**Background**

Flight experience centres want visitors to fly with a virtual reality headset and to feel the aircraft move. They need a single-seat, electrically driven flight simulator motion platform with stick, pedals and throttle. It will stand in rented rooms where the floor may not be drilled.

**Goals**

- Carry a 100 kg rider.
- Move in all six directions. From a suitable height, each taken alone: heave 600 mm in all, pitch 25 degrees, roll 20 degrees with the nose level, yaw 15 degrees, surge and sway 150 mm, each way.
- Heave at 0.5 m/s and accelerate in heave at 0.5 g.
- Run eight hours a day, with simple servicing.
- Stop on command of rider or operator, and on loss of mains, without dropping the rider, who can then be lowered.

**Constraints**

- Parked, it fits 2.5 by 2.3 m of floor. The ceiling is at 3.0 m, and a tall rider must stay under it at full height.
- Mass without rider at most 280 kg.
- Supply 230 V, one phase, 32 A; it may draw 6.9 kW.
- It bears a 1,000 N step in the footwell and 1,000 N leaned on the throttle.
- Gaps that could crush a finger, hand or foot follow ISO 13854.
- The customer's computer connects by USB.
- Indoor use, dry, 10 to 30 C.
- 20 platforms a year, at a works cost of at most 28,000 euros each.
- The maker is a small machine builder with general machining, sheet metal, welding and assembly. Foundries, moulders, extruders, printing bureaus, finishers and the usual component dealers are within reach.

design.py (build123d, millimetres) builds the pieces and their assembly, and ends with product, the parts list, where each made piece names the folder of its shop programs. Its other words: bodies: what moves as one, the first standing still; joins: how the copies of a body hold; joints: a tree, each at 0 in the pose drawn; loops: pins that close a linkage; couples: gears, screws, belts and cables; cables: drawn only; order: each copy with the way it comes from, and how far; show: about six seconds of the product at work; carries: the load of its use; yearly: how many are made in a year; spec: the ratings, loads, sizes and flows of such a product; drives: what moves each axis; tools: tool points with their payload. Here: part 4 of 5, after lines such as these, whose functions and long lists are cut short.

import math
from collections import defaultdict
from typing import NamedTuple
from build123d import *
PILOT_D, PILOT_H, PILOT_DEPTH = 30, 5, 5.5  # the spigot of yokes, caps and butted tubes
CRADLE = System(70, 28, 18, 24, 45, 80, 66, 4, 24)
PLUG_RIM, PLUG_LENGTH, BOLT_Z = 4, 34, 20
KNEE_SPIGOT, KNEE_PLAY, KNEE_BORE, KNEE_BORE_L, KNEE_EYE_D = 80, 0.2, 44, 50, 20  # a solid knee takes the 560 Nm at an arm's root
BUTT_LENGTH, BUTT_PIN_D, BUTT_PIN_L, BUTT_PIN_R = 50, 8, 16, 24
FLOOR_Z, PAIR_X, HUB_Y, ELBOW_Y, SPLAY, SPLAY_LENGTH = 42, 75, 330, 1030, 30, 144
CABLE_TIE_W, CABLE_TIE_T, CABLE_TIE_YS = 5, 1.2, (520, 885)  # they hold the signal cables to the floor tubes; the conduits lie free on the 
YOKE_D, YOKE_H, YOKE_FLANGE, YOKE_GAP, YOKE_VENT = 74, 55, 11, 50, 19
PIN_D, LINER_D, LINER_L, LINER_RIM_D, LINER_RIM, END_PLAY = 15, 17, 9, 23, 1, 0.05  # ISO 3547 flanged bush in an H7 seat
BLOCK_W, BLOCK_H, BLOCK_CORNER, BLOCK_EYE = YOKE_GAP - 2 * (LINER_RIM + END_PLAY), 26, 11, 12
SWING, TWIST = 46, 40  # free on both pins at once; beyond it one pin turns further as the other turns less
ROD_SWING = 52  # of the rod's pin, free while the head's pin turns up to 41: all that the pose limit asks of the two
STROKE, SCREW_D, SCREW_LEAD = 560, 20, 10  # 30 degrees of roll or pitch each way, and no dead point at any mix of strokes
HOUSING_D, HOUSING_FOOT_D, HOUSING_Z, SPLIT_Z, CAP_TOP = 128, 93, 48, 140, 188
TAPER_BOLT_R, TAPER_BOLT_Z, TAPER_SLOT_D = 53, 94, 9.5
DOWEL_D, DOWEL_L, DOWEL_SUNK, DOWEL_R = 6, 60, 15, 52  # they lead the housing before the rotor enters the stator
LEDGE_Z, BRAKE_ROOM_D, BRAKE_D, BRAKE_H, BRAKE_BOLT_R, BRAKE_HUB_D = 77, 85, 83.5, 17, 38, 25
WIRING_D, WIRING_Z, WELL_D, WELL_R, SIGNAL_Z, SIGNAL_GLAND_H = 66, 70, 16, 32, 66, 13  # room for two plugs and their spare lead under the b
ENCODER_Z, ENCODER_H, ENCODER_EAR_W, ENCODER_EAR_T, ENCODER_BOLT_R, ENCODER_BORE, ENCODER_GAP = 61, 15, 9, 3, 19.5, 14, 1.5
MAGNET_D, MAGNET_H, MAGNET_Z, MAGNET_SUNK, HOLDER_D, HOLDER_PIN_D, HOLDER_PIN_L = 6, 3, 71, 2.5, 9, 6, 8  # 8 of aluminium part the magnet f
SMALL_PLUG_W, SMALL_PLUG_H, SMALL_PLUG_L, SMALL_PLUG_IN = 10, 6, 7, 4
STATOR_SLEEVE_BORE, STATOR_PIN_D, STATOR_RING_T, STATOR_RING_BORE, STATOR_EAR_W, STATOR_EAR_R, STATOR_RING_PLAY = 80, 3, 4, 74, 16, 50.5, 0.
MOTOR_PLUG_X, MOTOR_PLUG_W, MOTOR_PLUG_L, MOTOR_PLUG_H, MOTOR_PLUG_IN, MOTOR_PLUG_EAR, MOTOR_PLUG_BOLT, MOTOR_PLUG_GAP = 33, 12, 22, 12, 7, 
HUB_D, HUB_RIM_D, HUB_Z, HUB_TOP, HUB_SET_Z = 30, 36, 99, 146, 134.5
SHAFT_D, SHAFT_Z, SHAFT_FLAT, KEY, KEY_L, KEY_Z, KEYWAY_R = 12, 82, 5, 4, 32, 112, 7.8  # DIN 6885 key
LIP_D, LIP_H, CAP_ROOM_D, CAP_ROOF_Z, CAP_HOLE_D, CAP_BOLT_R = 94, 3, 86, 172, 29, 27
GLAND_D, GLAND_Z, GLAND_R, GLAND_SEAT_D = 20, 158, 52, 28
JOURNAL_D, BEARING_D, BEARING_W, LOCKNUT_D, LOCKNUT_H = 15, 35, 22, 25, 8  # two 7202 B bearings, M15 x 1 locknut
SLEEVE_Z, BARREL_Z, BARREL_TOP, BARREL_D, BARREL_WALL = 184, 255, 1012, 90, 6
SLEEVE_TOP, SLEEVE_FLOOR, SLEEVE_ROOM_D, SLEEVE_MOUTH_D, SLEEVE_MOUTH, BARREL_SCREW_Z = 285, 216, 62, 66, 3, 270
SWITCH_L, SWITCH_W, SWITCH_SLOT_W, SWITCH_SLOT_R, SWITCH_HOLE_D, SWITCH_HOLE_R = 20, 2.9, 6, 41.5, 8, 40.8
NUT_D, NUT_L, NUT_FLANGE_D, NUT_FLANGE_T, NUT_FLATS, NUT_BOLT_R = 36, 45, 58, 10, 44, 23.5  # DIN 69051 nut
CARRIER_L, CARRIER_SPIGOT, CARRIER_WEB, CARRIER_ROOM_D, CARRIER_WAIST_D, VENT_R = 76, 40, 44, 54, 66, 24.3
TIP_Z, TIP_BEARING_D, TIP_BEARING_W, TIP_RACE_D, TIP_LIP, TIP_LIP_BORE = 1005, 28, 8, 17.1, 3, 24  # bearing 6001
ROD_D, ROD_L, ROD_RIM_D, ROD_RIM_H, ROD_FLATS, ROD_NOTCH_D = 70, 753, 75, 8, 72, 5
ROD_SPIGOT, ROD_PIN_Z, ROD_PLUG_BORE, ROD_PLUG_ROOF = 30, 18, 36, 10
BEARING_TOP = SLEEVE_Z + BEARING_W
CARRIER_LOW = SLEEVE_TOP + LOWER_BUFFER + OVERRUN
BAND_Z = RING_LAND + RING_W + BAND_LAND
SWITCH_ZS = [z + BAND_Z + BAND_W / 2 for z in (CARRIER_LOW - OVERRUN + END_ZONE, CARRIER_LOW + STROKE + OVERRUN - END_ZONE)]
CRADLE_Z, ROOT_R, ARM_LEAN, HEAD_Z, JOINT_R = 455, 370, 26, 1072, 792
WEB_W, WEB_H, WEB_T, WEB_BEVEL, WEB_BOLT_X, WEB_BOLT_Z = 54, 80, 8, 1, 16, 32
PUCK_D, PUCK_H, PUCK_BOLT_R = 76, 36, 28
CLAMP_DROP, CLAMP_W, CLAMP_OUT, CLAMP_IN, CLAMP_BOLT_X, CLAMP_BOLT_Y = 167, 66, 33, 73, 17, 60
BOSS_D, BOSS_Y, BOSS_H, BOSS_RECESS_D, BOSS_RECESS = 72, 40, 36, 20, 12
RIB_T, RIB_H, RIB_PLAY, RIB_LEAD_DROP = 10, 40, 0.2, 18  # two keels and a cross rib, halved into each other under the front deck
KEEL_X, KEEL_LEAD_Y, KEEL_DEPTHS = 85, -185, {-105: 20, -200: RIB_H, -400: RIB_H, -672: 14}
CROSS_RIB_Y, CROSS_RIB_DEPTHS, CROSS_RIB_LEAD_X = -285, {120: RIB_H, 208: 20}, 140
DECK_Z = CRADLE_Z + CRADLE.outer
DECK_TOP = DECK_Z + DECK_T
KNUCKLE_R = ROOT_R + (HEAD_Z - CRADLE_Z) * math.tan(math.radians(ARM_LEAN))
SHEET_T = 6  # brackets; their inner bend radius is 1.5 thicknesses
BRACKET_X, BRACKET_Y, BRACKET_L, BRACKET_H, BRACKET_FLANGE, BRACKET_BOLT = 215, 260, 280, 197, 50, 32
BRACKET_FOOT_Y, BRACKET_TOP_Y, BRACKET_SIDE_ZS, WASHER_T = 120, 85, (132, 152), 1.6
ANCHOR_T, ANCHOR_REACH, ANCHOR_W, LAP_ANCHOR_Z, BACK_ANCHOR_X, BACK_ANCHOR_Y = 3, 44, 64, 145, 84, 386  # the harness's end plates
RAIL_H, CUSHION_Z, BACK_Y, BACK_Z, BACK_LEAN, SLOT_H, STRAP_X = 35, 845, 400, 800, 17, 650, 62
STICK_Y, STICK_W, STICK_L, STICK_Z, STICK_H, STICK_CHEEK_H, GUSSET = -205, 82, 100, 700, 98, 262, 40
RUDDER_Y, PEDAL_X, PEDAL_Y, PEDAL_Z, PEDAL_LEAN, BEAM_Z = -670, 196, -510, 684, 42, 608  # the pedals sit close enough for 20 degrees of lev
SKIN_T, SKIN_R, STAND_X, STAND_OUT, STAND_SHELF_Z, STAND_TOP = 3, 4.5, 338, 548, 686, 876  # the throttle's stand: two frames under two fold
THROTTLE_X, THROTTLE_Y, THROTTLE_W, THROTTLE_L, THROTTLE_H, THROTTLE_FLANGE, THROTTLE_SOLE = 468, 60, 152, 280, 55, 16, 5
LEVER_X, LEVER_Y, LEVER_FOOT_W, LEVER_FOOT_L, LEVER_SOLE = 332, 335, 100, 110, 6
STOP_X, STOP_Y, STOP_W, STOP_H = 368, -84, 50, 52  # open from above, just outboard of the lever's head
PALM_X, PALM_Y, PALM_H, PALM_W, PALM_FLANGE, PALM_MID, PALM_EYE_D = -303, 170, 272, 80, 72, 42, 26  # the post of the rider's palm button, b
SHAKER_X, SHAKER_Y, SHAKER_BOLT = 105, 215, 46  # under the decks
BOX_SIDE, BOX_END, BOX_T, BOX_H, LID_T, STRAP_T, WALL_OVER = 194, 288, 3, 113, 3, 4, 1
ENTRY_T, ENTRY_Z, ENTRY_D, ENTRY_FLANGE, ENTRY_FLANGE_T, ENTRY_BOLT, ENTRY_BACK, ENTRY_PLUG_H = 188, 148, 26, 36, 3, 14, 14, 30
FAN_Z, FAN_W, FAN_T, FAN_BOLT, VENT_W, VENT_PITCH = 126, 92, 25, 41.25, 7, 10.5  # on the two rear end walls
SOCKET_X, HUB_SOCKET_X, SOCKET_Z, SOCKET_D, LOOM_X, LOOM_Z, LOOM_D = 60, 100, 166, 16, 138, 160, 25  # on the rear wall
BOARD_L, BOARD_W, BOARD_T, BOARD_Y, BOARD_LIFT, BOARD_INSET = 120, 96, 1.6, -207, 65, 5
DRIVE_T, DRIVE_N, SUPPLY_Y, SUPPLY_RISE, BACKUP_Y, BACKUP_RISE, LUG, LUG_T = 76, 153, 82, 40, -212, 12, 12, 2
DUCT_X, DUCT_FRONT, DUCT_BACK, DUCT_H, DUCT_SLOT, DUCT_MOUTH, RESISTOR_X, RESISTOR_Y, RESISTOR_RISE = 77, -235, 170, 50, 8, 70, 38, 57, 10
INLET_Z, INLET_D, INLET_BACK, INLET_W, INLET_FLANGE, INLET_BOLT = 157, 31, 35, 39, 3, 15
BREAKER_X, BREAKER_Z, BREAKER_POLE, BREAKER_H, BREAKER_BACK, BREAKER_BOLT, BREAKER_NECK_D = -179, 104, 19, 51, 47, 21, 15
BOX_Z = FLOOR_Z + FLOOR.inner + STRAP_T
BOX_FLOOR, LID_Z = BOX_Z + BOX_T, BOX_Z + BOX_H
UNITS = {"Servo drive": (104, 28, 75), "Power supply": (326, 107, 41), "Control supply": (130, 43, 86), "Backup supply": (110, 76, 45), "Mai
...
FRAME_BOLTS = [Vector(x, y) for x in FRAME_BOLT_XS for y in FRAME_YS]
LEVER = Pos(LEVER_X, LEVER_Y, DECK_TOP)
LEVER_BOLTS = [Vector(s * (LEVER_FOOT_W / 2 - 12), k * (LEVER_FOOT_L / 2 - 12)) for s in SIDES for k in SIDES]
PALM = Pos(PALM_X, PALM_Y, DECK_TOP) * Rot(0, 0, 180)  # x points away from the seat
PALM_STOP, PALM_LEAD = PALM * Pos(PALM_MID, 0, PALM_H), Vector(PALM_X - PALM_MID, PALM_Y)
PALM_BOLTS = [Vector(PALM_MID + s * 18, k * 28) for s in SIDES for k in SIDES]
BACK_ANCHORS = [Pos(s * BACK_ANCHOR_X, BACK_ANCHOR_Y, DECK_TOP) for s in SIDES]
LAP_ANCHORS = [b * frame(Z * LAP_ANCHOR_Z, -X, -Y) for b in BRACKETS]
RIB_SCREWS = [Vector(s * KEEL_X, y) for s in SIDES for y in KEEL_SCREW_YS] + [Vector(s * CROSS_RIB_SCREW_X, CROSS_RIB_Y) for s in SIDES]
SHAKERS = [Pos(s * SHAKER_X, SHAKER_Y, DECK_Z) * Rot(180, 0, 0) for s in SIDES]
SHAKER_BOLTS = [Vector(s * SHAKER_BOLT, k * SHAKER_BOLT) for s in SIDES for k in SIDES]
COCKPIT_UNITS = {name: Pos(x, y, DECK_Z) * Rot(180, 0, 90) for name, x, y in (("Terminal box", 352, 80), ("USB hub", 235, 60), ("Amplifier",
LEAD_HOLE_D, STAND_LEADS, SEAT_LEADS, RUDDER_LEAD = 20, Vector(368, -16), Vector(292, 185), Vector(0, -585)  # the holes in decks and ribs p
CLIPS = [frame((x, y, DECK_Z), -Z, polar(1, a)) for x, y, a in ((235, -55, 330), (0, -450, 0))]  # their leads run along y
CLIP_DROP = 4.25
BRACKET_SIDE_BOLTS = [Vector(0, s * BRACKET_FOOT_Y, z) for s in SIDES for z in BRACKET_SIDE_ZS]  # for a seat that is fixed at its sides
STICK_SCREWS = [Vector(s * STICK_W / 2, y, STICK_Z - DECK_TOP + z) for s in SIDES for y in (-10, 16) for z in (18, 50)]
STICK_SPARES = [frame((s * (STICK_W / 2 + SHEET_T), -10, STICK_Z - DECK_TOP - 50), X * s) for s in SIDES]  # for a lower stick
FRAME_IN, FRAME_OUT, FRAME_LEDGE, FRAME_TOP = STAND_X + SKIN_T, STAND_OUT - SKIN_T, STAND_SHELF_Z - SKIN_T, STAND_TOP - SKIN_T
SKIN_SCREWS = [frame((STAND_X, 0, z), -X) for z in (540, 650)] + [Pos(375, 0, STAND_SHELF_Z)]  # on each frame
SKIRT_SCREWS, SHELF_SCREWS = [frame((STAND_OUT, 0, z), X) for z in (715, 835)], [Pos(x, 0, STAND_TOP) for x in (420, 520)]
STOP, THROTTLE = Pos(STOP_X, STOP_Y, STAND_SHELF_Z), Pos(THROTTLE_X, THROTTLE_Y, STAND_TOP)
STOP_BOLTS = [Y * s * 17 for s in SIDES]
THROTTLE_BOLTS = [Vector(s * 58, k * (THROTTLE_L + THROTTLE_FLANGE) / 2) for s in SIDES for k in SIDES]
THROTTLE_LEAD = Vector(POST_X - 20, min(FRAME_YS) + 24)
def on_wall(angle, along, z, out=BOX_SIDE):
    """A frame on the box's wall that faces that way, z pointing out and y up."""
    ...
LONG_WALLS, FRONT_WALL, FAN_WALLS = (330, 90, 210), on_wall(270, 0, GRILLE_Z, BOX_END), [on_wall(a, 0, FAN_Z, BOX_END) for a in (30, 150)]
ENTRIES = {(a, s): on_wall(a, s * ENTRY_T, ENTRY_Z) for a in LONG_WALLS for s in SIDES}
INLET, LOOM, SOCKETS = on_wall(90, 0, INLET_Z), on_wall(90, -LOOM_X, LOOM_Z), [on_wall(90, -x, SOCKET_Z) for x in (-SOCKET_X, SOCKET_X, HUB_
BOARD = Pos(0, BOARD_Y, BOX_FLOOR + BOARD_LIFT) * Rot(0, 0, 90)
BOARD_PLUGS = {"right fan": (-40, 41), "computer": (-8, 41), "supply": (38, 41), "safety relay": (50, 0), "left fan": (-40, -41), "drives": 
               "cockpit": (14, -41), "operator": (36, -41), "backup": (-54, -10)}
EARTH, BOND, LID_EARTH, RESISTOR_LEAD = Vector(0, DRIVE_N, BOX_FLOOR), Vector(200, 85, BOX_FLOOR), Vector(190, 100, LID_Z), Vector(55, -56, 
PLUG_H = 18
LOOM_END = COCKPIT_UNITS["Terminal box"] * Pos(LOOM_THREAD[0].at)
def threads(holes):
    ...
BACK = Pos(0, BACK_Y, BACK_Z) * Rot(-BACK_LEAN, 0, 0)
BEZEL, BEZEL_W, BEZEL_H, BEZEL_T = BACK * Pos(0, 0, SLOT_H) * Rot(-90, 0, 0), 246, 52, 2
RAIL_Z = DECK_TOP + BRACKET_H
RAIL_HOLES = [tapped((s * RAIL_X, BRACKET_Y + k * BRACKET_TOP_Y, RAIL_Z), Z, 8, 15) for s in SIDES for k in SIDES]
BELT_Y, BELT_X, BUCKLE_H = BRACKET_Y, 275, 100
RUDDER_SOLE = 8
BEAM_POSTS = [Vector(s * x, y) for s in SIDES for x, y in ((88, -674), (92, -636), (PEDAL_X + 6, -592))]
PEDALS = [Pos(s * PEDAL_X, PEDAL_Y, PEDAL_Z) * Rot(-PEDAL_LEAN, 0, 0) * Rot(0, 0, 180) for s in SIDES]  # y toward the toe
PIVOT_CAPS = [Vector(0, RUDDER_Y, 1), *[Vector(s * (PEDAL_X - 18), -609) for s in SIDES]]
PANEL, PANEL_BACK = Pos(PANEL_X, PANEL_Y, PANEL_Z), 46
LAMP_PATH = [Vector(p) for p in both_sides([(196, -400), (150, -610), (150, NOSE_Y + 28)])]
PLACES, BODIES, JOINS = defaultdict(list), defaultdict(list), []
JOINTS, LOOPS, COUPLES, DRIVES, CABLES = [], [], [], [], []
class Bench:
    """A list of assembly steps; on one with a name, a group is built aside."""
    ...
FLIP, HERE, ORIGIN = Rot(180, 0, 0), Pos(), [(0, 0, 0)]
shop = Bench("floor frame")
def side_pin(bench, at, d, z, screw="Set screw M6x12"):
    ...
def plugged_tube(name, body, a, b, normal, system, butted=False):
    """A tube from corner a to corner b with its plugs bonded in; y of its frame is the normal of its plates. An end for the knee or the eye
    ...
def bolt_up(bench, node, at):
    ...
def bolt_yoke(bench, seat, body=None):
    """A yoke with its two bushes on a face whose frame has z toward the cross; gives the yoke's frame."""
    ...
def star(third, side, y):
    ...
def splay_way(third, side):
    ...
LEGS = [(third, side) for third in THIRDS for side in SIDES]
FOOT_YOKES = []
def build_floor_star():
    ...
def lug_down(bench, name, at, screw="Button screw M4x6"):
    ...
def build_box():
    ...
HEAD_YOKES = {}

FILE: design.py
def build_arm(angle):
    """An arm with its spoke, head and the tubes that butt on its root. The caps of the two front arms face forward, those of the rear arm toward -x."""
    bench, front = Bench("cradle", f"arm {angle}"), angle != 180
    cap_side = spun(X * (-1 if angle == 60 else 1), angle)
    centre, root, knuckle, middle = [on_arm(angle, 0, r, z) for r, z in ((0, CRADLE_Z), (ROOT_R, CRADLE_Z), (KNUCKLE_R, HEAD_Z), (JOINT_R, HEAD_Z))]
    low, high = node_frame(root, centre, knuckle, cap_side), node_frame(knuckle, root, middle, cap_side)

    def butted_plate(piece, at, tube):
        group = Bench("cradle", f"{piece.lower()} {angle}")
        seat = group.fit(piece, at)
        group.fit("Spring pin", at * Pos(TOP + X * BUTT_PIN_R), travel=15, join=(seat, "press"))
        group.bring(plugged_tube(tube, "cradle", root, point(at, 0, 0, 1), Z, CRADLE, True), heading(at, Z), 20)
        group.screws("Cap screw M12x40", at * Pos(0, 0, CRADLE.inner) * FLIP, ORIGIN)
        return group

    bench.bring(butted_plate("Arm seat", low * FLIP, "Ring tube"), cap_side, 20)
    group = Bench("cradle", f"knee {angle}")
    knee = group.fit("Root knee", low)
    for name, ends, free in (("Spoke tube", (centre, root), centre), ("Arm tube", (root, knuckle), knuckle)):
        tube = plugged_tube(name, "cradle", *ends, cap_side, CRADLE)
        group.bring(tube, (free - root).normalized(), KNEE_SPIGOT + 10)
        JOINS.append([tube.copies[0], knee, "glue"])
    bench.bring(group, cap_side, 80)
    bench.bring(butted_plate("Arm cap", low, "Stub tube" if front else "Ring tube"), cap_side, 40)
    bolt_up(bench, ARM_NODE, low)
    bench.fit("Arm seat", high * FLIP)
    group, at = Bench("cradle", f"head {angle}"), level(middle, (middle - knuckle).normalized())
    head = group.fit("Head", at)
    group.fit("Neck tube", at * Pos(0, 0, NECK_END), -Z, join=(head, "glue"))
    for side in SIDES:
        HEAD_YOKES[angle, side] = bolt_yoke(group, at * head_seat(side))
    bench.bring(group, cap_side, 120)
    bench.fit("Arm cap", high)
    bolt_up(bench, ARM_NODE, high)
    if front:
        end = PLACES["Stub tube"][-1] * Pos(0, 0, STUB_TUBE)
        bench.fit("Eye", end, join=(f"Stub tube-{len(PLACES['Stub tube'])}", "glue"))
        side_pin(bench, end, CRADLE.d, -BOLT_Z)
        bench.fit("Knuckle cap", high * Pos(TOP), travel=20)
        bench.screws("Cap screw M5x45", high * Pos(TOP + Z * PUCK_H), PUCK_BOLTS)
        down = (root - knuckle).normalized()
        inward = (centre - root + Z).cross(down).cross(down).normalized() * -1
        clamp = frame(knuckle + down * CLAMP_DROP, cap_side, inward.cross(cap_side))
        bench.fit("Clamp seat", clamp * Rot(0, 180, 0))
        boss = clamp * Pos(0, BOSS_Y, 0) * Rot(-90, 0, 0)
        bench.fit("Accessory boss", boss)
        bench.fit("Clamp cap", clamp)
        bolt_up(bench, CLAMP_NODE, clamp)
        bench.screws("Cap screw M5x8", boss, BOSS_SCREWS)
    return bench


def build_cradle():
    bench, hub = Bench("cradle", "cradle"), Pos(0, 0, CRADLE_Z)
    bench.fit("Hub seat", hub * FLIP)
    for angle in ARM_ANGLES:
        bench.bring(build_arm(angle), Z, 80)
    bench.fit("Hub cap", hub)
    bolt_up(bench, HUB_NODE, hub)
    for web in WEBS:
        bench.fit("Hub web", hub * web, travel=20)
        bench.screws("Sunk screw M5x16", hub * web * Pos(0, 0, WEB_T), WEB_BOLTS)
    bench.step([bench.place("Ring seat", at * FLIP) for at in RING_FRAMES], -Z, 40)
    for k in (0, 2):
        bench.bring(plugged_tube("Corner tube", "cradle", RING_CORNERS[k], RING_CORNERS[k + 1], Z, CRADLE), Z, 80)
    for at in RING_FRAMES:
        bench.fit("Ring cap", at)
        bolt_up(bench, RING_NODE, at)
    deck, on_deck = Pos(0, 0, DECK_Z), lambda spots: [(p.X, p.Y, DECK_TOP) for p in spots]
    bench.step([bench.place("Deck rest", at) for at in RESTS], Z, 30)
    group = Bench("cradle", "left deck")
    left = group.fit("Left deck", deck)
    group.step([group.place("Stand frame", Pos(0, y, 0)) for y in FRAME_YS], Z, 20)
    group.screws("Sunk screw M5x20", deck * FLIP, [(p.X, -p.Y) for p in FRAME_BOLTS])
    bench.bring(group, Z, 40)
    bench.fit("Right deck", deck, travel=40)
    bench.screws("Sunk screw M6x20", HERE, on_deck(SIDE_DECK_SCREWS + REST_SCREWS))
    group = Bench("cradle", "front deck")
    front = group.fit("Front deck", deck)
    for s in SIDES:
        group.fit("Keel", deck * frame((s * KEEL_X - RIB_T / 2, 0, 0), X, Y), -Y, 20, join=(front, "glue"))
    group.fit("Cross rib", deck * frame((0, CROSS_RIB_Y + RIB_T / 2, 0), -Y, X), -Y, 50, join=(front, "glue"))
    group.screws("Sunk screw M5x16", HERE, on_deck(RIB_SCREWS))
    bench.bring(group, Z, 90)
    bench.screws("Sunk screw M6x20", HERE, on_deck(FRONT_DECK_SCREWS))
    bench.fit("Lamp strip", deck, -Z, 20, join=(front, "glue"))
    bench.step([bench.place("Deck grommet", deck * Pos(p)) for p in (Y * STICK_Y, STAND_LEADS, SEAT_LEADS, PALM_LEAD)], Z, 15)
    for at, under in zip(CLIPS, (left, front)):
        bench.fit("Cable clip", at, travel=10, join=(under, "glue"))
    for name, at in COCKPIT_UNITS.items():
        lug_down(bench, name, at, "Button screw M4x10")
    bench.fit("Loom fitting", LOOM_END, travel=15)
    for at in SHAKERS:
        bench.fit("Shaker", at)
        bench.screws("Button screw M5x12", at * Pos(0, 0, 4), SHAKER_BOLTS)
    return bench


def build_cockpit():
    shop.body = "cradle"

    def on_frames(screw, places):
        for at in places:
            shop.screws(screw, at, [heading(at.inverse(), Y * y) for y in FRAME_YS])

    stand = Bench("cradle", "throttle stand")
    stand.fit("Throttle stand", HERE)
    stand.fit("Sheet grommet", Pos(THROTTLE_LEAD + Z * FRAME_LEDGE), travel=10)
    stand.unit([(p, STOP) for p in ("Stop box", "Stop collar", "Stop button")], Z, 20)
    stand.screws("Button screw M5x12", STOP * Pos(0, 0, -SKIN_T) * FLIP, STOP_BOLTS)
    shop.bring(stand, -X, 215)
    on_frames("Button screw M4x10", SKIN_SCREWS)
    shop.fit("Throttle shelf", HERE, travel=195)
    on_frames("Button screw M4x10", SKIRT_SCREWS)
    on_frames("Sunk screw M3x8", SHELF_SCREWS)
    shop.fit("Throttle", THROTTLE)
    shop.screws("Button screw M5x16", THROTTLE * Pos(0, 0, THROTTLE_SOLE), THROTTLE_BOLTS)
    shop.step([shop.place("Throttle nut", THROTTLE * Pos(p - Z * SKIN_T) * FLIP) for p in THROTTLE_BOLTS], -Z, 12)
    shop.unit([("Collective lever", LEVER), ("Switch panel", PANEL)], Z, 60)
    shop.screws("Button screw M6x12", LEVER * Pos(0, 0, LEVER_SOLE), LEVER_BOLTS)
    post = Bench("cradle", "stop post")
    post.fit("Stop post", PALM)
    post.unit([(p, PALM_STOP) for p in ("Stop box", "Stop collar", "Stop button")], Z, 20)
    post.screws("Button screw M5x12", PALM_STOP * Pos(0, 0, -SHEET_T) * FLIP, STOP_BOLTS)
    shop.bring(post, Z, 60)
    shop.screws("Button screw M6x12", PALM * Pos(0, 0, SHEET_T), PALM_BOLTS)
    for at in BRACKETS:
        bracket = Bench("cradle", f"bracket {len(PLACES['Seat bracket']) + 1}")
        bracket.fit("Seat bracket", at)
        bracket.screws("Button screw M8x12", at * frame((0, 0, 0), -X, -Y), [(p.Y, p.Z) for p in BRACKET_SIDE_BOLTS])
        shop.bring(bracket, Z, 60)
        feet = [Vector(BRACKET_BOLT, s * BRACKET_FOOT_Y, SHEET_T) for s in SIDES]
        shop.step([shop.place("Washer", at * Pos(p)) for p in feet], Z, 5)
        shop.screws("Button screw M8x16", at * Pos(0, 0, WASHER_T), feet)
    seat = shop.unit([("Seat", HERE), ("Seat bezel", BEZEL)], Z, 200)[0]
    shop.screws("Button screw M8x16", Pos(0, 0, RAIL_Z - SHEET_T) * FLIP, [(h.at.X, -h.at.Y) for h in RAIL_HOLES])
    for at in LAP_ANCHORS:
        shop.fit("Belt anchor", at, travel=30)
        shop.screws("Button screw M8x20", at * Pos(0, 0, ANCHOR_T), ORIGIN)
        shop.fit("Anchor nut", at * Pos(0, 0, -SHEET_T) * FLIP, travel=15)
    for at in BACK_ANCHORS:
        shop.fit("Belt anchor", at, travel=30)
        shop.screws("Button screw M8x12", at * Pos(0, 0, ANCHOR_T), ORIGIN)
    shop.fit("Harness", HERE, in_place="threaded")
    for piece, back_z, lap_z in (("Strap adjuster", 335, 868), ("Strap tab", 280, 815)):
        for s in SIDES:
            for at in (BACK * Pos(s * STRAP_X, -3, back_z), Pos(s * (BELT_X + 1.5), BELT_Y, lap_z) * Rot(0, 0, s * 90)):
                shop.fit(piece, at, -Y, 15)
    shop.fit("Headset", Pos(0, 168, CUSHION_Z), travel=150, join=(seat, "rests"))  # in flight the rider wears it
    stick = Bench("cradle", "stick")
    stick.fit("Stick mount", STICK)
    stick.unit([(p, STICK) for p in ("Stick base", "Stick extension", "Stick grip", "Grip light", "Grip cowl")], Z, 90)
    for s in SIDES:
        stick.screws("Button screw M5x12", STICK * Pos(s * SHEET_T, 0, 0) * frame((0, 0, 0), X * s, Y * s), [(p.Y * s, p.Z, p.X * s) for p in STICK_SCREWS if p.X * s > 0])
    for at in STICK_SPARES:
        stick.screws("Button screw M5x12", STICK * at, ORIGIN)
    for at in GUSSETS:
        stick.fit("Gusset", at, -Y, 20)
        stick.screws("Button screw M6x12", at * frame((0, -5, GUSSET_BOLT), -Y), ORIGIN)
    shop.bring(stick, Z, 60)
    for at in GUSSETS:
        shop.screws("Button screw M6x12", at * Pos(0, -GUSSET_BOLT, 5), ORIGIN)
    shop.unit([("Rudder base", HERE), ("Rudder beam", HERE), *[("Pedal", at) for at in PEDALS], *[("Rudder post", Pos(p + Z * BEAM_Z)) for p in BEAM_POSTS],
               *[("Pivot cap", Pos(p + Z * (BEAM_Z + 30))) for p in PIVOT_CAPS], *[("Cam follower", Pos(s * 38, RUDDER_Y - 22, DECK_TOP + 54)) for s in SIDES]], Z, 60)
    shop.screws("Button screw M6x16", Pos(0, 0, DECK_TOP + RUDDER_SOLE), RUDDER_BOLTS)


# ---- Legs
def leg_frames(k):
    """Leg k's frame at its lower joint, the frame of its rod's yoke, and the two fixed yokes."""
    third, side = LEGS[k - 1]
    foot, head = FOOT_YOKES[k - 1], HEAD_YOKES[(third + side * 60) % 360, -side]
    along = (head.position - foot.position).normalized()
    return frame(foot.position, along, along.cross(splay_way(third, side))), frame(head.position, along, along.cross(heading(head, X))), foot, head


def pin_joint(bench, yoke, body):
    """Two trunnions go through a yoke's bushes into the block. A leg comes off by those of its two fixed yokes, which a straight key reaches from outside."""
    for s in SIDES:
        bench.fit("Trunnion", yoke * frame(X * s * BLOCK_W / 2, X * s), travel=36, body=body)


def cross_in(bench, yoke, other, body):
    """A block in a leg's yoke; its second pair of trunnions will lie along other."""
    pin = heading(yoke, X)
    bench.step([bench.place("Cross block", frame(yoke.position, pin.cross(other), pin), body)], heading(yoke, Z), 50)
    pin_joint(bench, yoke, body)


def build_leg(k, cradle):
    at, top, foot, head = leg_frames(k)
    barrel, rod, screw, tip, low, high = [f"{name} {k}" for name in ("barrel", "rod", "screw", "tip guide", "lower cross", "upper cross")]
    up, leg = heading(at, Z), Bench(barrel, f"leg {k}")
    plug_at = top * Pos(0, 0, -YOKE_H - ROD_RIM_H) * Rot(0, 0, 90)
    rod_at = plug_at * Pos(0, 0, -ROD_L)
    carrier_at = rod_at * Pos(0, 0, -CARRIER_L)
    shaft, nut = leg.unit([("Ball screw", at, screw), ("Ball nut", carrier_at, rod)], up, 10)
    group = Bench(rod, f"carrier {k}")
    carrier = group.fit("Nut carrier", carrier_at)
    for z in RING_ZS:
        group.fit("Guide ring", carrier_at * Pos(0, 0, z), in_place="wound")
    group.fit("Magnet band", carrier_at * Pos(0, 0, BAND_Z), join=(carrier, "glue"), in_place="wound")
    leg.bring(group, up, 720)
    leg.screws("Cap screw M6x20", carrier_at * Pos(0, 0, -NUT_FLANGE_T) * FLIP, [(p.X, -p.Y) for p in NUT_BOLTS], rod)
    leg.fit("Grease nipple", carrier_at * NIPPLE, travel=15, body=rod)
    group = Bench(tip, tip)
    guide = group.fit("Tip guide", at)
    race = group.unit([("Tip bearing", at * Pos(0, 0, TIP_Z)), ("Tip bearing inner ring", at * Pos(0, 0, TIP_Z), screw)], up, 20)[0]
    JOINS.append([race, guide, "press"])
    group.fit("Circlip", at * Pos(0, 0, TIP_TOP), travel=10, join=(guide, "snap"))
    group.fit("O-ring", at * Pos(0, 0, O_RING_Z), travel=15)
    leg.bring(group, up, 20)
    leg.screws("Button screw M8x12", at * Pos(0, 0, TIP_TOP), ORIGIN, screw)
    group = Bench(barrel, f"sleeve {k}")
    sleeve = group.fit("Bearing sleeve", at)
    group.fit("Bearing shim", at, -Z, 30)
    group.unit([("Bearing outer rings", at), ("Bearing inner rings", at, screw)], -up, 30)
    group.fit("Lower buffer", at, travel=15, join=(sleeve, "glue"))
    leg.bring(group, -up, 240)
    leg.fit("Locknut", at, -Z, 115, screw)
    leg.screws("Set screw M4x5", at * frame((JOURNAL_D / 2 + LOCK_SCREW_L, 0, LOCK_Z), X), ORIGIN, screw)
    tube = leg.fit("Rod", rod_at, travel=640, body=rod, join=(carrier, "glue"))
    leg.screws("Set screw M6x8", rod_at * frame((0, 0.6 - ROD_D / 2, ROD_PIN_Z), -Y), ORIGIN, rod)
    leg.fit("Upper buffer", rod_at, travel=ROD_L + 10, body=rod, join=(carrier, "glue"))
    outer = leg.fit("Barrel", at * Pos(0, 0, BARREL_Z), travel=890)
    for w in BARREL_SCREW_WAYS:
        leg.screws("Sunk screw M5x12", at * frame(w * BARREL_SCREW_R + Z * BARREL_SCREW_Z, w), ORIGIN)
    for port in PORTS:
        leg.fit("Port plug", at * port, travel=10, join=(outer, "press"))
    for x, z in zip(SWITCH_XS, SWITCH_ZS):
        leg.fit("Limit switch", at * Pos(x, SWITCH_SLOT_R, z), Y, 10, join=(outer, "glue"))
    leg.fit("Rod bush", at, travel=180)
    leg.fit("Wiper", at, travel=130)
    leg.fit("Collar", at, travel=135)
    leg.screws("Cap screw M3x20", at * Pos(0, 0, COLLAR_TOP), COLLAR_SCREWS)
    leg.fit("Rod plug", plug_at, travel=40, body=rod)
    for w in ROD_SCREW_WAYS:
        leg.screws("Sunk screw M4x10", plug_at * frame(w * ROD_SCREW_R - Z * ROD_PIN_Z, w), ORIGIN, rod)
    leg.fit("Breather", plug_at * Pos(0, 0, ROD_RIM_H - PILOT_DEPTH), travel=20, body=rod)
    leg.fit("Key", at, X, 10, screw)
    group = Bench(barrel, f"cap {k}")
    cap = group.fit("Housing cap", at)
    for p in DOWELS:
        group.fit("Dowel", at * Pos(p + Z * (SPLIT_Z + DOWEL_SUNK - DOWEL_L)), -Z, 20, join=(cap, "press"))
    group.fit("Conduit fitting", at * frame((0, GLAND_R, GLAND_Z), Y), travel=25)
    leg.bring(group, -up, 120)
    group = Bench(barrel, f"guard {k}")
    guard = group.fit("Lead guard", at)
    group.fit("Motor socket", at * MOTOR_SOCKET, -Z, 35)
    group.screws("Button screw M3x6", at * MOTOR_SOCKET * FLIP * Pos(0, 0, MOTOR_PLUG_EAR), MOTOR_PLUG_BOLTS)
    group.fit("Switch plug", at * SWITCH_PLUG, -Z, 35, join=(guard, "glue"))
    leg.bring(group, -up, 105)  # the cable comes through its gland with bare crimp contacts, which click into the sockets; it is drawn back as the guard goes in
    leg.screws("Cap screw M6x30", at * Pos(0, 0, GUARD_SEAT) * FLIP, CAP_BOLTS)
    group = Bench(screw, f"rotor {k}")
    hub = group.fit("Rotor hub", at)
    rotor = group.fit("Rotor", at, -Z, 40, join=(hub, "glue"))
    leg.bring(group, -up, 80)
    leg.screws("Set screw M4x10", at * frame((KEYWAY_R - 0.3 + 10, 0, HUB_SET_Z), X), ORIGIN, screw, 50)
    holder = leg.fit("Magnet holder", at, -Z, 15, screw, join=(shaft, "glue"))
    leg.fit("Encoder magnet", at * Pos(0, 0, MAGNET_Z), -Z, 10, screw, join=(holder, "glue"))
    group = Bench(barrel, f"housing {k}")
    group.fit("Motor housing", at)
    group.fit("Signal gland", at * frame((0, SIGNAL_SEAT_R, SIGNAL_Z), Y), travel=15)
    group.unit([("Encoder", at), ("Encoder plug", at * ENCODER_SOCKET)], up, 85)  # encoder and brake are plugged in above the housing's mouth, then lowered
    group.screws("Sunk screw M3x8", at * Pos(0, 0, WIRING_Z + ENCODER_EAR_T), ENCODER_BOLTS)
    group.unit([("Brake", at), ("Brake hub", at, screw), ("Brake plug", at * BRAKE_SOCKET)], up, 80)
    group.screws("Cap screw M4x20", at * Pos(0, 0, BRAKE_SEAT), BRAKE_BOLTS)
    stator = group.fit("Stator", at, travel=55)
    group.fit("Stator ring", at * Pos(0, 0, STATOR_RING_Z), travel=15)
    group.screws("Sunk screw M4x10", at * Pos(0, 0, STATOR_RING_Z + STATOR_RING_T), STATOR_EARS)
    group.fit("Motor plug", at * MOTOR_PLUG, travel=15)
    group.screws("Button screw M3x6", at * MOTOR_PLUG * Pos(0, 0, MOTOR_PLUG_EAR), MOTOR_PLUG_BOLTS)
    leg.bring(group, -up, 75)
    leg.screws("Cap screw M5x60", at * Pos(0, 0, TAPER_BOLT_Z) * FLIP, TAPER_BOLTS)
    low_yoke, high_yoke = bolt_yoke(leg, at * Pos(0, 0, YOKE_H) * FLIP), bolt_yoke(leg, top * Pos(0, 0, -YOKE_H), rod)
    cross_in(leg, low_yoke, heading(foot, X), low)
    cross_in(leg, high_yoke, heading(head, X), high)
    cradle.bring(leg, heading(head, Z), 70)
    pin_joint(cradle, head, high)

    def hinge(name, on, moves, yoke, before, after, swing=SWING):
        """Its range lies evenly about the straight joint; before and after are the directions in its two bodies that line up when it is straight."""
        axis = heading(yoke, X)
        bent = math.degrees(math.atan2(before.cross(after).dot(axis), before.dot(after)))
        return {"name": f"{name} {k}", "type": "hinge", "on": on, "moves": moves, "at": yoke.position, "axis": axis, "range": [round(s * swing - bent, 1) for s in (-1, 1)]}

    out = (carrier_at.position - at.position).length - CARRIER_LOW
    low_way, high_way = [(up - heading(yoke, X) * up.dot(heading(yoke, X))).normalized() for yoke in (foot, head)]
    JOINTS.extend([hinge("foot", "floor frame", low, foot, heading(foot, Z), low_way), hinge("lower cross", low, barrel, at, low_way, up),
                   {"name": f"leg {k}", "type": "turn-slide", "on": barrel, "moves": rod, "at": point(at, 0, 0, BARREL_TOP), "axis": up, "range": {"slide": [-out, STROKE - out], "turn": [-TWIST, TWIST]}},
                   hinge("upper cross", rod, high, top, up, high_way, ROD_SWING), {"name": screw, "type": "hinge", "on": barrel, "moves": screw, "at": point(at, 0, 0, BEARING_TOP - BEARING_W / 2), "axis": up},
                   {"name": tip, "type": "hinge", "on": screw, "moves": tip, "at": point(at, 0, 0, TIP_Z + TIP_BEARING_W / 2), "axis": up}])
    if k == 1:
        JOINTS.append(hinge("head", high, "cradle", head, high_way, heading(head, -Z)))
    else:  # the other legs close their loops by the two trunnions in their heads' yokes
        LOOPS.extend({"between": [high, "cradle"], "at": point(head, s * (YOKE_GAP + LINER_L) / 2, 0, 0), "axis": heading(head, X)} for s in SIDES)
    COUPLES.append({"follows": f"screw {k}", "drive": f"leg {k}.slide", "ratio": -360 / SCREW_LEAD, "between": [shaft, nut], "unit": True})
    DRIVES.append({"joint": f"leg {k}.slide", "by": [stator, rotor], "rated": thrust(MOTOR_NM), "peak": thrust(MOTOR_PEAK_NM), "speed": MOTOR_RPM * SCREW_LEAD / 60, "brake": True})


MOTOR_NM, MOTOR_PEAK_NM, MOTOR_RPM, SCREW_EFFICIENCY = 2.4, 5, 3000, 0.9


def thrust(torque):
    return round(2000 * math.pi * torque * SCREW_EFFICIENCY / SCREW_LEAD, -1)


def build_all():
    build_floor_star()
    build_box()
    cradle = build_cradle()
    for k in range(1, 7):
        build_leg(k, cradle)
    shop.bring(cradle, Z, 150)  # a hoist lowers it, with the legs still in the jig's rests, into the six forks of the feet
    for k, foot in enumerate(FOOT_YOKES, 1):
        pin_joint(shop, foot, f"lower cross {k}")
    for at in ENTRIES.values():
        shop.fit("Leg plug", at, travel=20)
    for k, (third, side) in enumerate(LEGS):
        for y in CABLE_TIE_YS:
            shop.fit("Cable tie", frame(star(third, side, y), spun(Y * -side, third), spun(X * side, third)), join=(f"Floor tube-{k + 1}", "tie"), in_place="tied")
    build_cockpit()


build_all()

# ======== Cables
# Rails: mains 230 V 32 A from the inlet through the two-pole breaker, which is the main switch, and the filter (2 x 4 mm2) to the control supply, and through the contactor
# to both power supplies, which start softly. The earth has its own screw in the tray, and the lid its own lead. Only the box holds mains: all that leaves it is safety extra-low voltage.
# 48 V 134 A from the two power supplies, which share the load, to the fuse block (2 x 10 mm2 each). From there each drive has its own 30 A fuse and 2 x 4 mm2, each chopper 40 A and 2 x 6 mm2;
# nothing else lies on this rail. Six legs at rated thrust and full speed take 105 A. A drive draws its 40 A peak from the rail only in step with speed, and gives it up to half speed.
# Lowering returns up to 1.3 kW, a stop ramp 2.3 kW, and an end-zone stop of all legs 6.6 kW for 0.05 s. At 54 V each of the two choppers passes 77 A into its 0.7 ohm: 8.3 kW in all.
# The fans blow some 40 m3/h through the resistors' duct. The mean 0.4 kW of endless full heave brings the fins to 150 C; at 160 C a thermostat opens, and its chopper stops the drives.
# 24 V 14.6 A from the control supply through the backup supply, ahead of the contactor. Its 10 A output feeds the safety relay (6.9 A in all), and from the relay's terminals 1.2 A
# the controller board, which has its own fuse and makes 5 V 0.5 A and 3.3 V. Its 7.5 A output feeds the USB hub (1.5 A) and the amplifier (4.7 A) by the loom.
# One lead of 8 cores loops from the relay through all six drives: 24 V and 0 V for their logic (0.9 A), the brakes' 24 V and 0 V (4.5 A), both safe-stop channels and both torque-off channels.
# The CAN line loops beside it.
# Each leg's motor (19 A, 40 A peak) and its two limit switches: its drive's bridge and inputs, by one cable of 3 x 2.5 + 4 x 0.25 mm2 in the ribbed conduit, from a plug at the box to two in the cap.
# Each leg's encoder and brake: the drive's encoder port and brake output, by the thin signal cable, from the same plug at the box to one each under the brake.
# Stop chain: two channels run from the safety relay through the operator's button, the rider's two buttons and one relay each on the board. The safety relay finds a short between them,
# latches, and is reset only by the operator's key and the contactor's mirror contact. Its instant contacts go straight to the drives' safe-stop inputs, and a third to both processors.
# Each drive then ignores its set points and ramps its leg down in the same 0.3 s, so that the cradle keeps its path and slows in heave at 0.25 g at most, and the feet stay down;
# after 0.4 s the delayed contacts take away the torque, the contactor's coil and the brakes' 24 V, whatever the drives' firmware does.
# Loss of mains or of the control supply: the backup supply's 28 Wh keep logic and brakes live, and its contact has the board start the same ramp, on which the braking motors feed the 48 V.
# The operator's key then lowers the rider: the drives short their windings and open their brakes, and the legs sink to park at some 25 mm/s, each held back by its brake as the pose limit asks.
# The operator's button and the computer stand in a cabinet of their own and are left out
# Fans, which run whenever the drives do, and lamp strip: the board's transistors. Stick, pedals, throttle, lever, headset and the shakers' amplifier: the USB hub, by the loom.
WIRE_D, LEAD_D, USB_D, CORE_D, LOOP_D, BUS_D, MAINS_D = 1.2, 3, 4, 4, 6.5, 7, 10
FLOOR_FRAME, CONDUIT_END = "floor frame", FITTING_H - FITTING_GRIP


def stops(body, at, *rows):
    """Points of a cable's way in a frame; a row is a place and a direction."""
    return [[body, point(at, *row[:3]), heading(at, Vector(row[3:]).normalized())] for row in rows]


def cable(d, *ways, finish="black rubber"):
    CABLES.append({"d": d, "finish": finish, "through": [stop for way in ways for stop in way]})


def in_box(*rows):
    return stops(FLOOR_FRAME, HERE, *rows)


def on_cradle(*rows):
    return stops("cradle", HERE, *rows)


def at_drive(wall, side, along, out, z, d_along, d_out):
    """A point by a drive on that wall; along counts toward its nearer corner."""
    return stops(FLOOR_FRAME, on_wall(wall, 0, 0, 0), (side * along, z, out, side * d_along, 0, d_out))


def from_board(plug):
    return stops(FLOOR_FRAME, BOARD, (*BOARD_PLUGS[plug], BOARD_T, 0, 0, 1), (*BOARD_PLUGS[plug], 10, 0, 0, 1))

PLUG_END, PLUG_FACE = DRIVE_T + UNITS["Servo drive"][0] / 2 - 6, DRIVE_N - 10


def wire_leg(k):
    (third, side), at, barrel = LEGS[k - 1], leg_frames(k)[0], f"barrel {k}"
    wall, tied = (third - 90 + side * 60) % 360, TIED[1][0]

    def on_floor(*rows):
        return stops(FLOOR_FRAME, Rot(0, 0, third), *[(side * x, y, z, side * dx, dy, dz) for x, y, z, dx, dy, dz in rows])

    def from_plug(rise):
        return stops(FLOOR_FRAME, ENTRIES[wall, -side], (0, rise, ENTRY_PLUG_H, 0, 0, 1))

    def in_leg(*rows):
        return stops(barrel, at, *rows)

    def about_shaft(r, z, sense, *angles):
        return in_leg(*[(*polar(r, a, z), *polar(sense, a + 90)) for a in angles])

    for d, rise, finish in ((BUS_D, 0, "orange rubber"), (SIGNAL_CABLE_D, 8, "black rubber")):
        cable(d, at_drive(wall, -side, PLUG_END, DRIVE_N, ENTRY_Z + rise, 1, 0), at_drive(wall, -side, ENTRY_T - 27, DRIVE_N, ENTRY_Z + rise, 1, 0),
              at_drive(wall, -side, ENTRY_T, BOX_SIDE - ENTRY_BACK, ENTRY_Z + rise, 0, 1), finish=finish)
    lying = CONDUIT_D / 2 + 1  # nothing holds the conduit between its plug and its fitting: it lifts off the floor as the leg leans away
    way = from_plug(-3) + on_floor((156, -350, 108, 0, -0.65, -0.76), (128, -480, lying, -0.2, -1, 0), (112, -660, lying, 0, -1, 0), (122, -835, lying + 4, 0.2, -1, 0.15), (166, -905, 115, 0.28, -0.1, 0.95))
    cable(CONDUIT_D, way, in_leg((0, GLAND_R + FITTING_H, GLAND_Z, 0, -1, 0), (0, GLAND_R + CONDUIT_END, GLAND_Z, 0, -1, 0)))
    sheath = CAP_ROOM_D / 2 + 1
    cable(MOTOR_CABLE_D, way, in_leg((0, GLAND_R + FITTING_H, GLAND_Z, 0, -1, 0), (0, sheath, GLAND_Z, 0, -1, 0)), finish="orange rubber")
    for n in (-1, 0, 1):  # the three phases: from the cable to the socket, and from the stator to the plug
        aside = n * (LEAD_D + 0.4)
        cable(LEAD_D, in_leg((2, sheath, GLAND_Z + aside, 0, -1, 0), (16, 29, GLAND_Z - 2 + aside, 0.93, -0.36, 0), (MOTOR_PLUG_X, MOTOR_PLUG_L / 2, GLAND_Z + aside, 0, -1, 0)), finish="orange rubber")
        cable(LEAD_D, in_leg((20 + aside, -23 - aside / 2, STATOR_TOP - 1, 0, 0, 1), (MOTOR_PLUG_X + aside, -MOTOR_PLUG_L / 2, STATOR_TOP + 13, 0.45, 0.9, 0)), finish="orange rubber")
    slot, pair, switch_x = SWITCH_SLOT_R + WIRE_D / 2 + 0.1, [s * (WIRE_D / 2 + 0.1) for s in SIDES], SWITCH_PLUG.position.X
    for x, z in [(middle + aside, z) for middle, z in zip(SWITCH_XS, SWITCH_ZS) for aside in pair]:  # bonded into the barrel's slot
        high, low = GUARD_SEAT - 5 - x, GUARD_SEAT - SWITCH_PLUG_H + 7 - x
        cable(WIRE_D, in_leg((x, slot, z - SWITCH_L / 2, 0, 0, -1), (x, slot, SLEEVE_Z + 1, 0, 0, -1), (x, 41.5, GUARD_SEAT + 3, 0, 0, -1)), about_shaft(41, high, 1, 102, 135), in_leg((switch_x, SWITCH_PLUG_L / 2, high, 0, -1, 0)))
        cable(WIRE_D, in_leg((-3, sheath, GLAND_Z - x, 0, -1, 0)), about_shaft(33, low, 1, 125), in_leg((switch_x, SWITCH_PLUG_L / 2 - 1, low, 0, -1, 0)))
    way = from_plug(9.5) + on_floor((146, -356, 138, -0.1, -0.8, -0.6), (120, -446, 56, -0.3, -0.75, -0.54), *[(PAIR_X + tied.X, -y, FLOOR_Z + tied.Y, 0, -1, 0) for y in CABLE_TIE_YS])
    loop = on_floor((146, -956, 4, 1, -0.35, 0), (192, -950, 44, 0.1, 0.2, 1))
    cable(SIGNAL_CABLE_D, way, loop, in_leg((0, SIGNAL_SEAT_R + SIGNAL_GLAND_H, SIGNAL_Z, 0, -1, 0), (0, WELL_R + WELL_D / 2, SIGNAL_Z, 0, -1, 0)))
    for aside, socket, angles in ((-1.2, ENCODER_SOCKET, (45, 0, -30)), (1.2, BRAKE_SOCKET, (45, 0, -45, -90))):  # each lead lets its unit stand above the housing's mouth
        cable(2, in_leg((aside, WELL_R + WELL_D / 2, SIGNAL_Z, 0, -1, 0), (4 + aside, WELL_R - 3 + aside, WIRING_Z + 2, 0.7, -0.5, 0.5)),
              about_shaft(WIRING_D / 2 - 3 + aside, LEDGE_Z - 2, -1, *angles), stops(barrel, at * socket, (0, 0, SMALL_PLUG_L, 0, 0, -1)))


def wire_power():
    grey, red, green = "grey rubber", "red rubber", "green rubber"
    face, fuses = SUPPLY_Y - UNITS["Power supply"][1] / 2, BOX_FLOOR + UNITS["Fuse block"][2] + PLUG_H
    inlet, breaker = BOX_SIDE - INLET_BACK, BOX_SIDE - BOX_T - BREAKER_BACK
    for s, finish in zip(SIDES, ("brown rubber", "blue rubber")):  # live and neutral: inlet, breaker, filter, contactor
        pole, aside = BREAKER_X + s * BREAKER_POLE / 2, s * 2.5
        cable(CORE_D, in_box((-s * 5, inlet, INLET_Z + 7, 0, -1, 0), (-34, 122 + aside, 166, -1, 0, 0), (-150, 114 + aside, 166, -1, -0.1, 0), (pole - 3, 114, 142, 0, 0.2, -1), (pole, breaker, BREAKER_Z + 17, 0, 1, 0)), finish=finish)
        cable(CORE_D, in_box((pole, breaker, BREAKER_Z - 17, 0, -1, 0), (-180, 84, 90 + aside, 0, -1, 0), (-170, 27, 90 + aside, 0.45, -0.9, 0), (-138.5, -31, 90 + aside, 0.5, -0.87, 0),
                             (-106, -50, 90 + aside, 1, 0, 0), (-74, -50, 90 + 2 * aside, 1, 0, 0)), finish=finish)
        cable(CORE_D, in_box((26, -38 + 2 * aside, 102, 1, 0, 0), (44, -38 + aside, 120, 0, 0, 1), (26, -40 + aside, 138, -1, 0, 0), (-56, -36 + aside, 136, -1, 0.2, 0), (-102, -14 + 2 * aside, 138, -1, 0.2, 0)), finish=finish)
    cable(MAINS_D, in_box((-112, 9, 138, 0, 1, 0), (-112, face, 138, 0, 1, 0)), finish=grey)
    cable(MAINS_D, in_box((-112, 15, 92, 0, 1, 0), (-112, face, 92, 0, 1, 0)), finish=grey)
    cable(SIGNAL_CABLE_D, in_box((26, -53, 112, 1, 0, 0), (47, -74, 112, 0, -1, 0)), finish=grey)
    cable(3.5, in_box((0, inlet, INLET_Z - 8, 0, -1, 0), (0, 144, 134, 0, 0, -1), (0, DRIVE_N + 8, BOX_FLOOR + 10.5, 0, 0, -1)), finish=green)
    cable(3.5, in_box((*(BOND + Vector(0, 8, 10.5)), 0, 0, 1), (200, 112, 112, 0, 1, 0.2), (190, 136, 130, -0.6, 0, 0.8), (184, 114, 148, 0, -1, 0), (*(LID_EARTH - Vector(0, 8, 10.5)), 0, 0, 1)), finish=green)
    cable(MAINS_D, in_box((-8, face, 104.5, 0, -1, 0), (-8, 10, 104.5, 0, -1, 0)), finish=red)
    cable(MAINS_D, in_box((8, face, 128, 0, -1, -0.3), (8, 6, fuses, 0, -1, -0.7)), finish=red)
    for s in SIDES:
        cable(BUS_D, in_box((s * 38, -2, fuses, 0, 0, 1), (s * 38, 30, 157, 0, 1, 0)), at_drive(90, -s, 46, PLUG_FACE, 157, 0, 1), finish=red)
        cable(BUS_D, in_box((s * 62, -2, fuses, 0, 0, 1), (s * 96, -20, 157, s, -0.3, 0)), at_drive(270 + s * 60, s, 44, PLUG_FACE, 157, 0, 1), finish=red)
        cable(BUS_D, in_box((s * 50, -4, fuses, 0, 0, 1), (s * 64, -46, 152, s * 0.45, -1, 0)), at_drive(270 + s * 60, -s, 38, PLUG_FACE, 152, 0, 1), finish=red)
        cable(BUS_D, in_box((69, s * 5, 109 + s * 3, 1, 0, s * 0.3), (89.5, s * 5, 109 + s * 9, 1, 0, s * 0.3)), finish=red)  # to the choppers
    (x, y, _), end = RESISTOR_LEAD, RESISTOR_Y - UNITS["Brake resistor"][0] / 2
    down = lambda aside: in_box((x + aside, y + aside, BOX_FLOOR + 2, 0, 0, -1), (x + aside, y + aside, BOX_Z - 2, 0, 0, -1))
    cable(5.5, in_box((89.5, -26, 100, -1, -0.5, -0.1)), down(2), in_box((RESISTOR_X + 12, end + 1, 34, 0, 1, 0)), finish=red)
    cable(5.5, in_box((89.5, -26, 120, -1, -0.4, 0)), down(-2), in_box((20, y - 4, 36, -1, 0, 0), (12 - RESISTOR_X, end + 1, 34, 0, 1, 0)), finish=red)
    cable(SIGNAL_CABLE_D, in_box((-58, -117, 110, 0, -1, 0), (-58, -146, 110, 0, -1, 0), (-38, -166, 110, 1, 0, 0)), finish=red)  # 24 V: control supply, backup supply, safety relay
    cable(SIGNAL_CABLE_D, in_box((-20, -157, 110, 0, 1, 0), (-20, -142, 110, 0, 1, 0)), finish=red)


def wire_control():
    near = DRIVE_T - UNITS["Servo drive"][0] / 2
    for d, z, along, finish in ((LOOP_D, 132, 108, "blue rubber"), (SIGNAL_CABLE_D, 120, 85, "violet rubber")):
        for wall in LONG_WALLS:
            cable(d, at_drive(wall, -1, near, DRIVE_N + 6, z, -1, 0), at_drive(wall, 1, near, DRIVE_N + 6, z, 1, 0), finish=finish)
            if wall != 330:
                cable(d, at_drive(wall, -1, along, PLUG_FACE, 157, 0, -1), at_drive(wall - 120, 1, along, PLUG_FACE, 157, 0, 1), finish=finish)
    cable(LOOP_D, in_box((-44, -128, 158, -1, 0, 0)), at_drive(210, 1, 78, PLUG_FACE, 156, 0, 1), finish="blue rubber")
    cable(SIGNAL_CABLE_D, in_box((-30, -120.5, 162, -0.3, 1, 0), (-62, -74, 163, -0.8, 0.6, 0), (-98, -50, 146, -0.6, 0.65, -0.45), (-110, -25, 138, -0.2, 1, 0)))  # the contactor's coil and mirror contact
    for z in (100, 140):  # the choppers' fault contacts
        cable(LEAD_D, in_box((122, -31, z, 0, -1, 0)), at_drive(330, 1, 28, DRIVE_N - 14, z, 0, 1))
    cable(USB_D, from_board("supply"), in_box((-36, -140.5, 164, 0, 1, -0.35)), finish="red rubber")
    cable(SIGNAL_CABLE_D, from_board("safety relay"), in_box((0, -140.5, 163.5, 0, 1, 0.1)), finish="yellow rubber")
    cable(LEAD_D, from_board("backup"), in_box((1, -270.5, 157, -0.7, -0.7, 0), (-8, -280, 144, 0, 0, -1), (-8, -280, 128, 0, 0, -1), (-8, -267, 115, 0, 1, 0)))
    cable(SIGNAL_CABLE_D, from_board("drives"), in_box((33, -187, 165, 0.85, 0.53, 0)), at_drive(330, -1, 114, PLUG_FACE, 157, -0.5, 1), finish="violet rubber")
    for plug, s, at in (("left fan", 1, FAN_WALLS[0]), ("right fan", -1, FAN_WALLS[1])):  # behind the drives
        cable(LEAD_D, from_board(plug), *[at_drive(270 + s * 60, s, along, out, z, 1, 0) for along, out, z in ((-160, 174, 168), (-50, 182, 112), (170, 182, 112))],
              stops(FLOOR_FRAME, at, (-s * FAN_W / 2, -14, -BOX_T - 14, s, 0, 0)))
    cable(USB_D, from_board("computer"), in_box((-44, -188, 174, -0.1, 1, 0), (-SOCKET_X, 130, 174, 0, 1, 0), (-SOCKET_X, BOX_SIDE - 16, SOCKET_Z, 0, 1, 0)))
    cable(SIGNAL_CABLE_D, from_board("operator"), in_box((47, -144, 174, 0.15, 1, 0), (SOCKET_X, 120, 174, 0, 1, 0), (SOCKET_X, BOX_SIDE - 16, SOCKET_Z, 0, 1, 0)), finish="yellow rubber")
    into_loom = lambda aside, rise: stops(FLOOR_FRAME, LOOM, (aside, rise, -14, 0, 0, 1), (aside, rise, FITTING_H, 0, 0, 1))
    slack = in_box((250, 400, 175, 0.85, 0.5, 0), (570, 340, 130, 0.6, -0.78, -0.15), (660, 70, 12, -0.3, -1, 0), (500, -30, 40, -0.9, 0.2, 0.4))  # 1.6 m, for the highest pose
    loom = slack + stops("cradle", LOOM_END, (0, 0, 150, 0, 0, -1), (0, 0, FITTING_H, 0, 0, -1), (0, 0, CONDUIT_END, 0, 0, -1))
    end = stops("cradle", LOOM_END, (0, 0, -10, 0, 0, -1))
    cable(CONDUIT_D, stops(FLOOR_FRAME, LOOM, (0, 0, CONDUIT_END, 0, 0, 1), (0, 0, FITTING_H, 0, 0, 1)), loom)
    cable(SIGNAL_CABLE_D, from_board("cockpit"), in_box((52, -168, 174, 0.3, 1, 0), (68, -80, 174, 0.2, 1, 0), (136, 120, 172, 0.1, 1, 0)), into_loom(-2.7, 1.5), loom, end, finish="yellow rubber")
    cable(SIGNAL_CABLE_D, in_box((38, -168, 110, 1, 0, 0), (62, -148, 122, 0.4, 0.7, 0.6), (76, -90, 166, 0.1, 1, 0), (126, 120, 168, 0.3, 1, 0)), into_loom(0, -3), loom, end, finish="red rubber")
    cable(USB_D, in_box((HUB_SOCKET_X, BOX_SIDE - 16, SOCKET_Z, 0, -1, 0), (117, 152, 170, 1, 0, 0)), into_loom(3, 2), loom, end)


def wire_cockpit():
    box_side, hub_in, hub_out, plugs, low = 317, 225, 245, DECK_Z - 34, DECK_Z - 18

    def rising(hole, x, y):
        return on_cradle((hole.X + x, hole.Y + y, DECK_Z - 2, 0, 0, 1), (hole.X + x, hole.Y + y, DECK_TOP + 2, 0, 0, 1))

    cable(USB_D, on_cradle((box_side, 60, plugs, -1, 0, 0), (hub_out, 60, plugs, -1, 0, 0)))
    cable(LEAD_D, on_cradle((box_side, 75, plugs, -1, 0, 0), (hub_out, 75, plugs, -1, 0, 0)), finish="red rubber")
    cable(USB_D, on_cradle((box_side, 125, low, -1, 0, 0), (278, 165, plugs - 9, -0.6, 0.8, -0.1), (hub_out, 205, plugs, -1, 0, 0)), finish="red rubber")
    cable(USB_D, on_cradle((235, 119, plugs, 0, 1, 0), (235, 191, plugs, 0, 1, 0)))
    cable(SIGNAL_CABLE_D, on_cradle((STAND_LEADS.X, 25, low - 6, 0, -1, 0)), rising(STAND_LEADS, 0, -2.5), on_cradle((385, min(FRAME_YS), 600, 0, -0.8, 0.6), (STOP_X, STOP_Y, STAND_SHELF_Z - 10, 0, 0, 1), (STOP_X, STOP_Y, STAND_SHELF_Z, 0, 0, 1)), finish="yellow rubber")
    cable(USB_D, on_cradle((hub_out, 10, plugs, 1, 0, 0), (335, -8, plugs + 4, 1, -0.1, 0.1)), rising(STAND_LEADS, -2, 2.5), on_cradle(*[(THROTTLE_LEAD.X, THROTTLE_LEAD.Y, z, 0, 0, 1) for z in (STAND_SHELF_Z - 10, STAND_TOP)]))
    cable(USB_D, on_cradle((hub_out, 95, plugs, 1, 0, 0), (297, 150, plugs, 0, 1, 0)), rising(SEAT_LEADS, 2.5, 0), on_cradle((304, 225, DECK_TOP + 22, 0.3, 1, 0), (LEVER_X, LEVER_Y - 20, DECK_TOP + 22, 0, 1, 0)))
    cable(USB_D, on_cradle((hub_out, 108, plugs, 1, 0, 0), (289, 150, plugs + 6, 0, 1, 0)), rising(SEAT_LEADS, -2.5, 0), on_cradle((278, 130, 860, 0, 0, 1), (205, 140, 945, -1, 0.1, 0), (88, 160, 905, -1, 0, 0)))
    clip = lambda k, aside=0: stops("cradle", CLIPS[k], (aside, -8, CLIP_DROP, 0, 1, 0), (aside, 8, CLIP_DROP, 0, 1, 0))
    over_spoke = lambda aside: stops("cradle", CLIPS[0], (aside, 105, CLIP_DROP, 0, 1, 0))
    through_keel = lambda aside: on_cradle(*[(KEEL_X + s * RIB_T, KEEL_LEAD_Y + aside, low, -1, 0, 0) for s in SIDES])
    through_rib = lambda x: on_cradle(*[(x, CROSS_RIB_Y + s * RIB_T, low, 0, -1, 0) for s in SIDES])
    cable(USB_D, on_cradle((230, 1, plugs, 0, -1, 0)), clip(0, -5), over_spoke(-5), through_keel(2.5), on_cradle((25, STICK_Y + 4, low - 4, -1, -0.2, 0), (0, STICK_Y, DECK_Z - 2, 0, 0, 1), (0, STICK_Y, STICK_Z, 0, 0, 1)))
    cable(USB_D, on_cradle((240, 1, plugs, 0, -1, 0)), clip(0), over_spoke(0), through_keel(-2.5), on_cradle((30, -235, low, -0.6, -0.8, 0)), through_rib(0), clip(1),
          on_cradle((0, RUDDER_LEAD.Y + 30, low, 0, -1, 0), (0, RUDDER_LEAD.Y, DECK_TOP, 0, 0, 1)))
    cable(LEAD_D, on_cradle((box_side, 35, low, -1, -0.3, 0)), clip(0, 5), over_spoke(5), through_rib(CROSS_RIB_LEAD_X), on_cradle((*(LAMP_PATH[0] + Z * (DECK_Z - 1.5)), -0.2, -1, 0)))
    cable(SIGNAL_CABLE_D, on_cradle((340, 135, low, 0, 1, 0), (312, 280, low, -0.5, 0.87, 0), (230, 318, low, -1, 0, 0), *[(s * 45, 299, DECK_Z - 5, -1, 0, 0) for s in SIDES], (-300, 215, plugs, -0.7, -0.7, 0)),
          rising(PALM_LEAD, 0, 0), on_cradle(*[(PALM_LEAD.X, PALM_LEAD.Y, DECK_TOP + PALM_H - z, 0, 0, 1) for z in (10, 0)]), finish="yellow rubber")
    side = DECK_Z - 26
    cable(USB_D, on_cradle((hub_in, SHAKER_Y, plugs, -1, 0, 0), (SHAKER_X + 51, SHAKER_Y, side, -1, 0, 0)))
    cable(USB_D, on_cradle((hub_in, 280, plugs, -1, 0, 0), (45, 290, DECK_Z - 5, -1, 0, 0), (-45, 290, DECK_Z - 5, -1, 0, 0), (-SHAKER_X, SHAKER_Y + 51, side, 0, -1, 0)))


for number in range(1, 7):
    wire_leg(number)
wire_power()
wire_control()
wire_cockpit()

RED, BLACK, BRIGHT = "#a3123a anodised aluminium", "#1c1d21 anodised aluminium", "aluminium"
AL, SHEET_AL = "aluminium 6061-T6", "aluminium 5052-H32"
MADE = {
    **{name: (AL, RED) for name in [*PLATES, "Left foot", "Right foot", "Cross tie", "Hub tie", "Motor housing", "Housing cap", "Head", "Hub web", "Eye", "Deck rest"]},
    **{name: (AL, BLACK) for name in [*TUBES, "Splay tube", "Bearing sleeve", "Root knee", "Hub cap"]},
    **{name: (AL, BRIGHT) for name in ("Floor plug", "Cradle plug", "Butt plug", "Nut carrier", "Collar", "Rod plug", "Knuckle cap", "Accessory boss", "Lead guard", "Stator ring", "Magnet holder")},
    **{name: (SHEET_AL, "black paint") for name in ("Front deck", "Left deck", "Right deck", "Seat bracket", "Stop post", "Stick mount", "Throttle stand", "Throttle shelf", "Box tray", "Box lid", "Box strap")},
    **{name: (AL, BLACK) for name in ("Keel", "Cross rib", "Stand frame")},
    "Barrel": (AL, "#3b4149 anodised aluminium"), "Rod": (AL, "#8f949a anodised aluminium"), "Yoke": ("aluminium 7075-T6", BLACK), "Grille": (SHEET_AL, BRIGHT), "Rating plate": (SHEET_AL, "#5a5560 anodised aluminium"),
    "Cross block": ("alloy steel 42CrMo4", "blackened steel"), "Rotor hub": ("steel C45", "blackened steel"), "Trunnion": ("alloy steel 42CrMo4", "zinc steel"), "Rod bush": ("acetal (POM)", "white plastic"),
    "Tip guide": ("acetal (POM)", "white plastic"), "Resistor duct": (SHEET_AL, BLACK), "Foot pad": ("rubber NBR", "black rubber"), "Controller board": ("FR4", "green plastic")}


def bought(name, material, finish, grams, listed=None):
    return {"bought": name, "material": material, "finish": finish, "grams": grams, **({"threads": listed} if listed else {})}


def thread(male, d, pitch, z0, z1):
    return {"male": male, "d": d, "pitch": pitch, "from": [0, 0, z0], "to": [0, 0, z1]}


SCREW_UNIT, MOTOR = "ball screw 20 x 10 with flanged nut DIN 69051, ends machined", "frameless servo motor 90 x 40, 48 V 750 W 2.4 Nm, stator potted in a sleeve"
BRAKE, ENCODER = "spring-applied brake 24 V 18 W 5 Nm, with keyed plug", "multi-turn absolute magnetic encoder 5 V in a steel can, with keyed plug"
THRUST_PAIR, SEAT_UNIT = "angular contact ball bearing 7202 B 2RS, matched pair", "reclining bucket seat with slide rails"
HARNESS, COLLECTIVE = "four-point harness with adjusters and bolt-on end plates", "USB collective lever with switch head"
JOYSTICK, RUDDER, STOP_UNIT = "USB flight stick with extension", "USB rudder pedal set", "emergency stop button, two break contacts, in its box"
BOUGHT = {
    "Ball screw": bought(SCREW_UNIT, "steel", "steel", 1950, [thread(True, JOURNAL_D, 1, THREAD_Z, SLEEVE_Z + 1), *threads(SHAFT_TIP)]),
    "Ball nut": bought(SCREW_UNIT, "steel", "steel", 330, threads(NUT_PORT)),
    "Bearing outer rings": bought(THRUST_PAIR, "steel", "steel", 60),
    "Bearing inner rings": bought(THRUST_PAIR, "steel", "steel", 30),
    "Bearing shim": bought("shim ring DIN 988 25 x 35 x 0.5", "steel", "steel", 2),
    "Locknut": bought("precision locknut M15 x 1, locked by a set screw on a brass pad", "steel", "blackened steel", 18, [thread(False, JOURNAL_D, 1, SLEEVE_Z - LOCKNUT_H, SLEEVE_Z), *threads(LOCKNUT_HOLES)]),
    "Tip bearing": {"bought": "BEARING 6001"},
    "Tip bearing inner ring": {"bought": "BEARING 6001"},
    "O-ring": {"bought": "ORING 58x3"},
    "Dowel": {"bought": "ISO2338 6x60"},
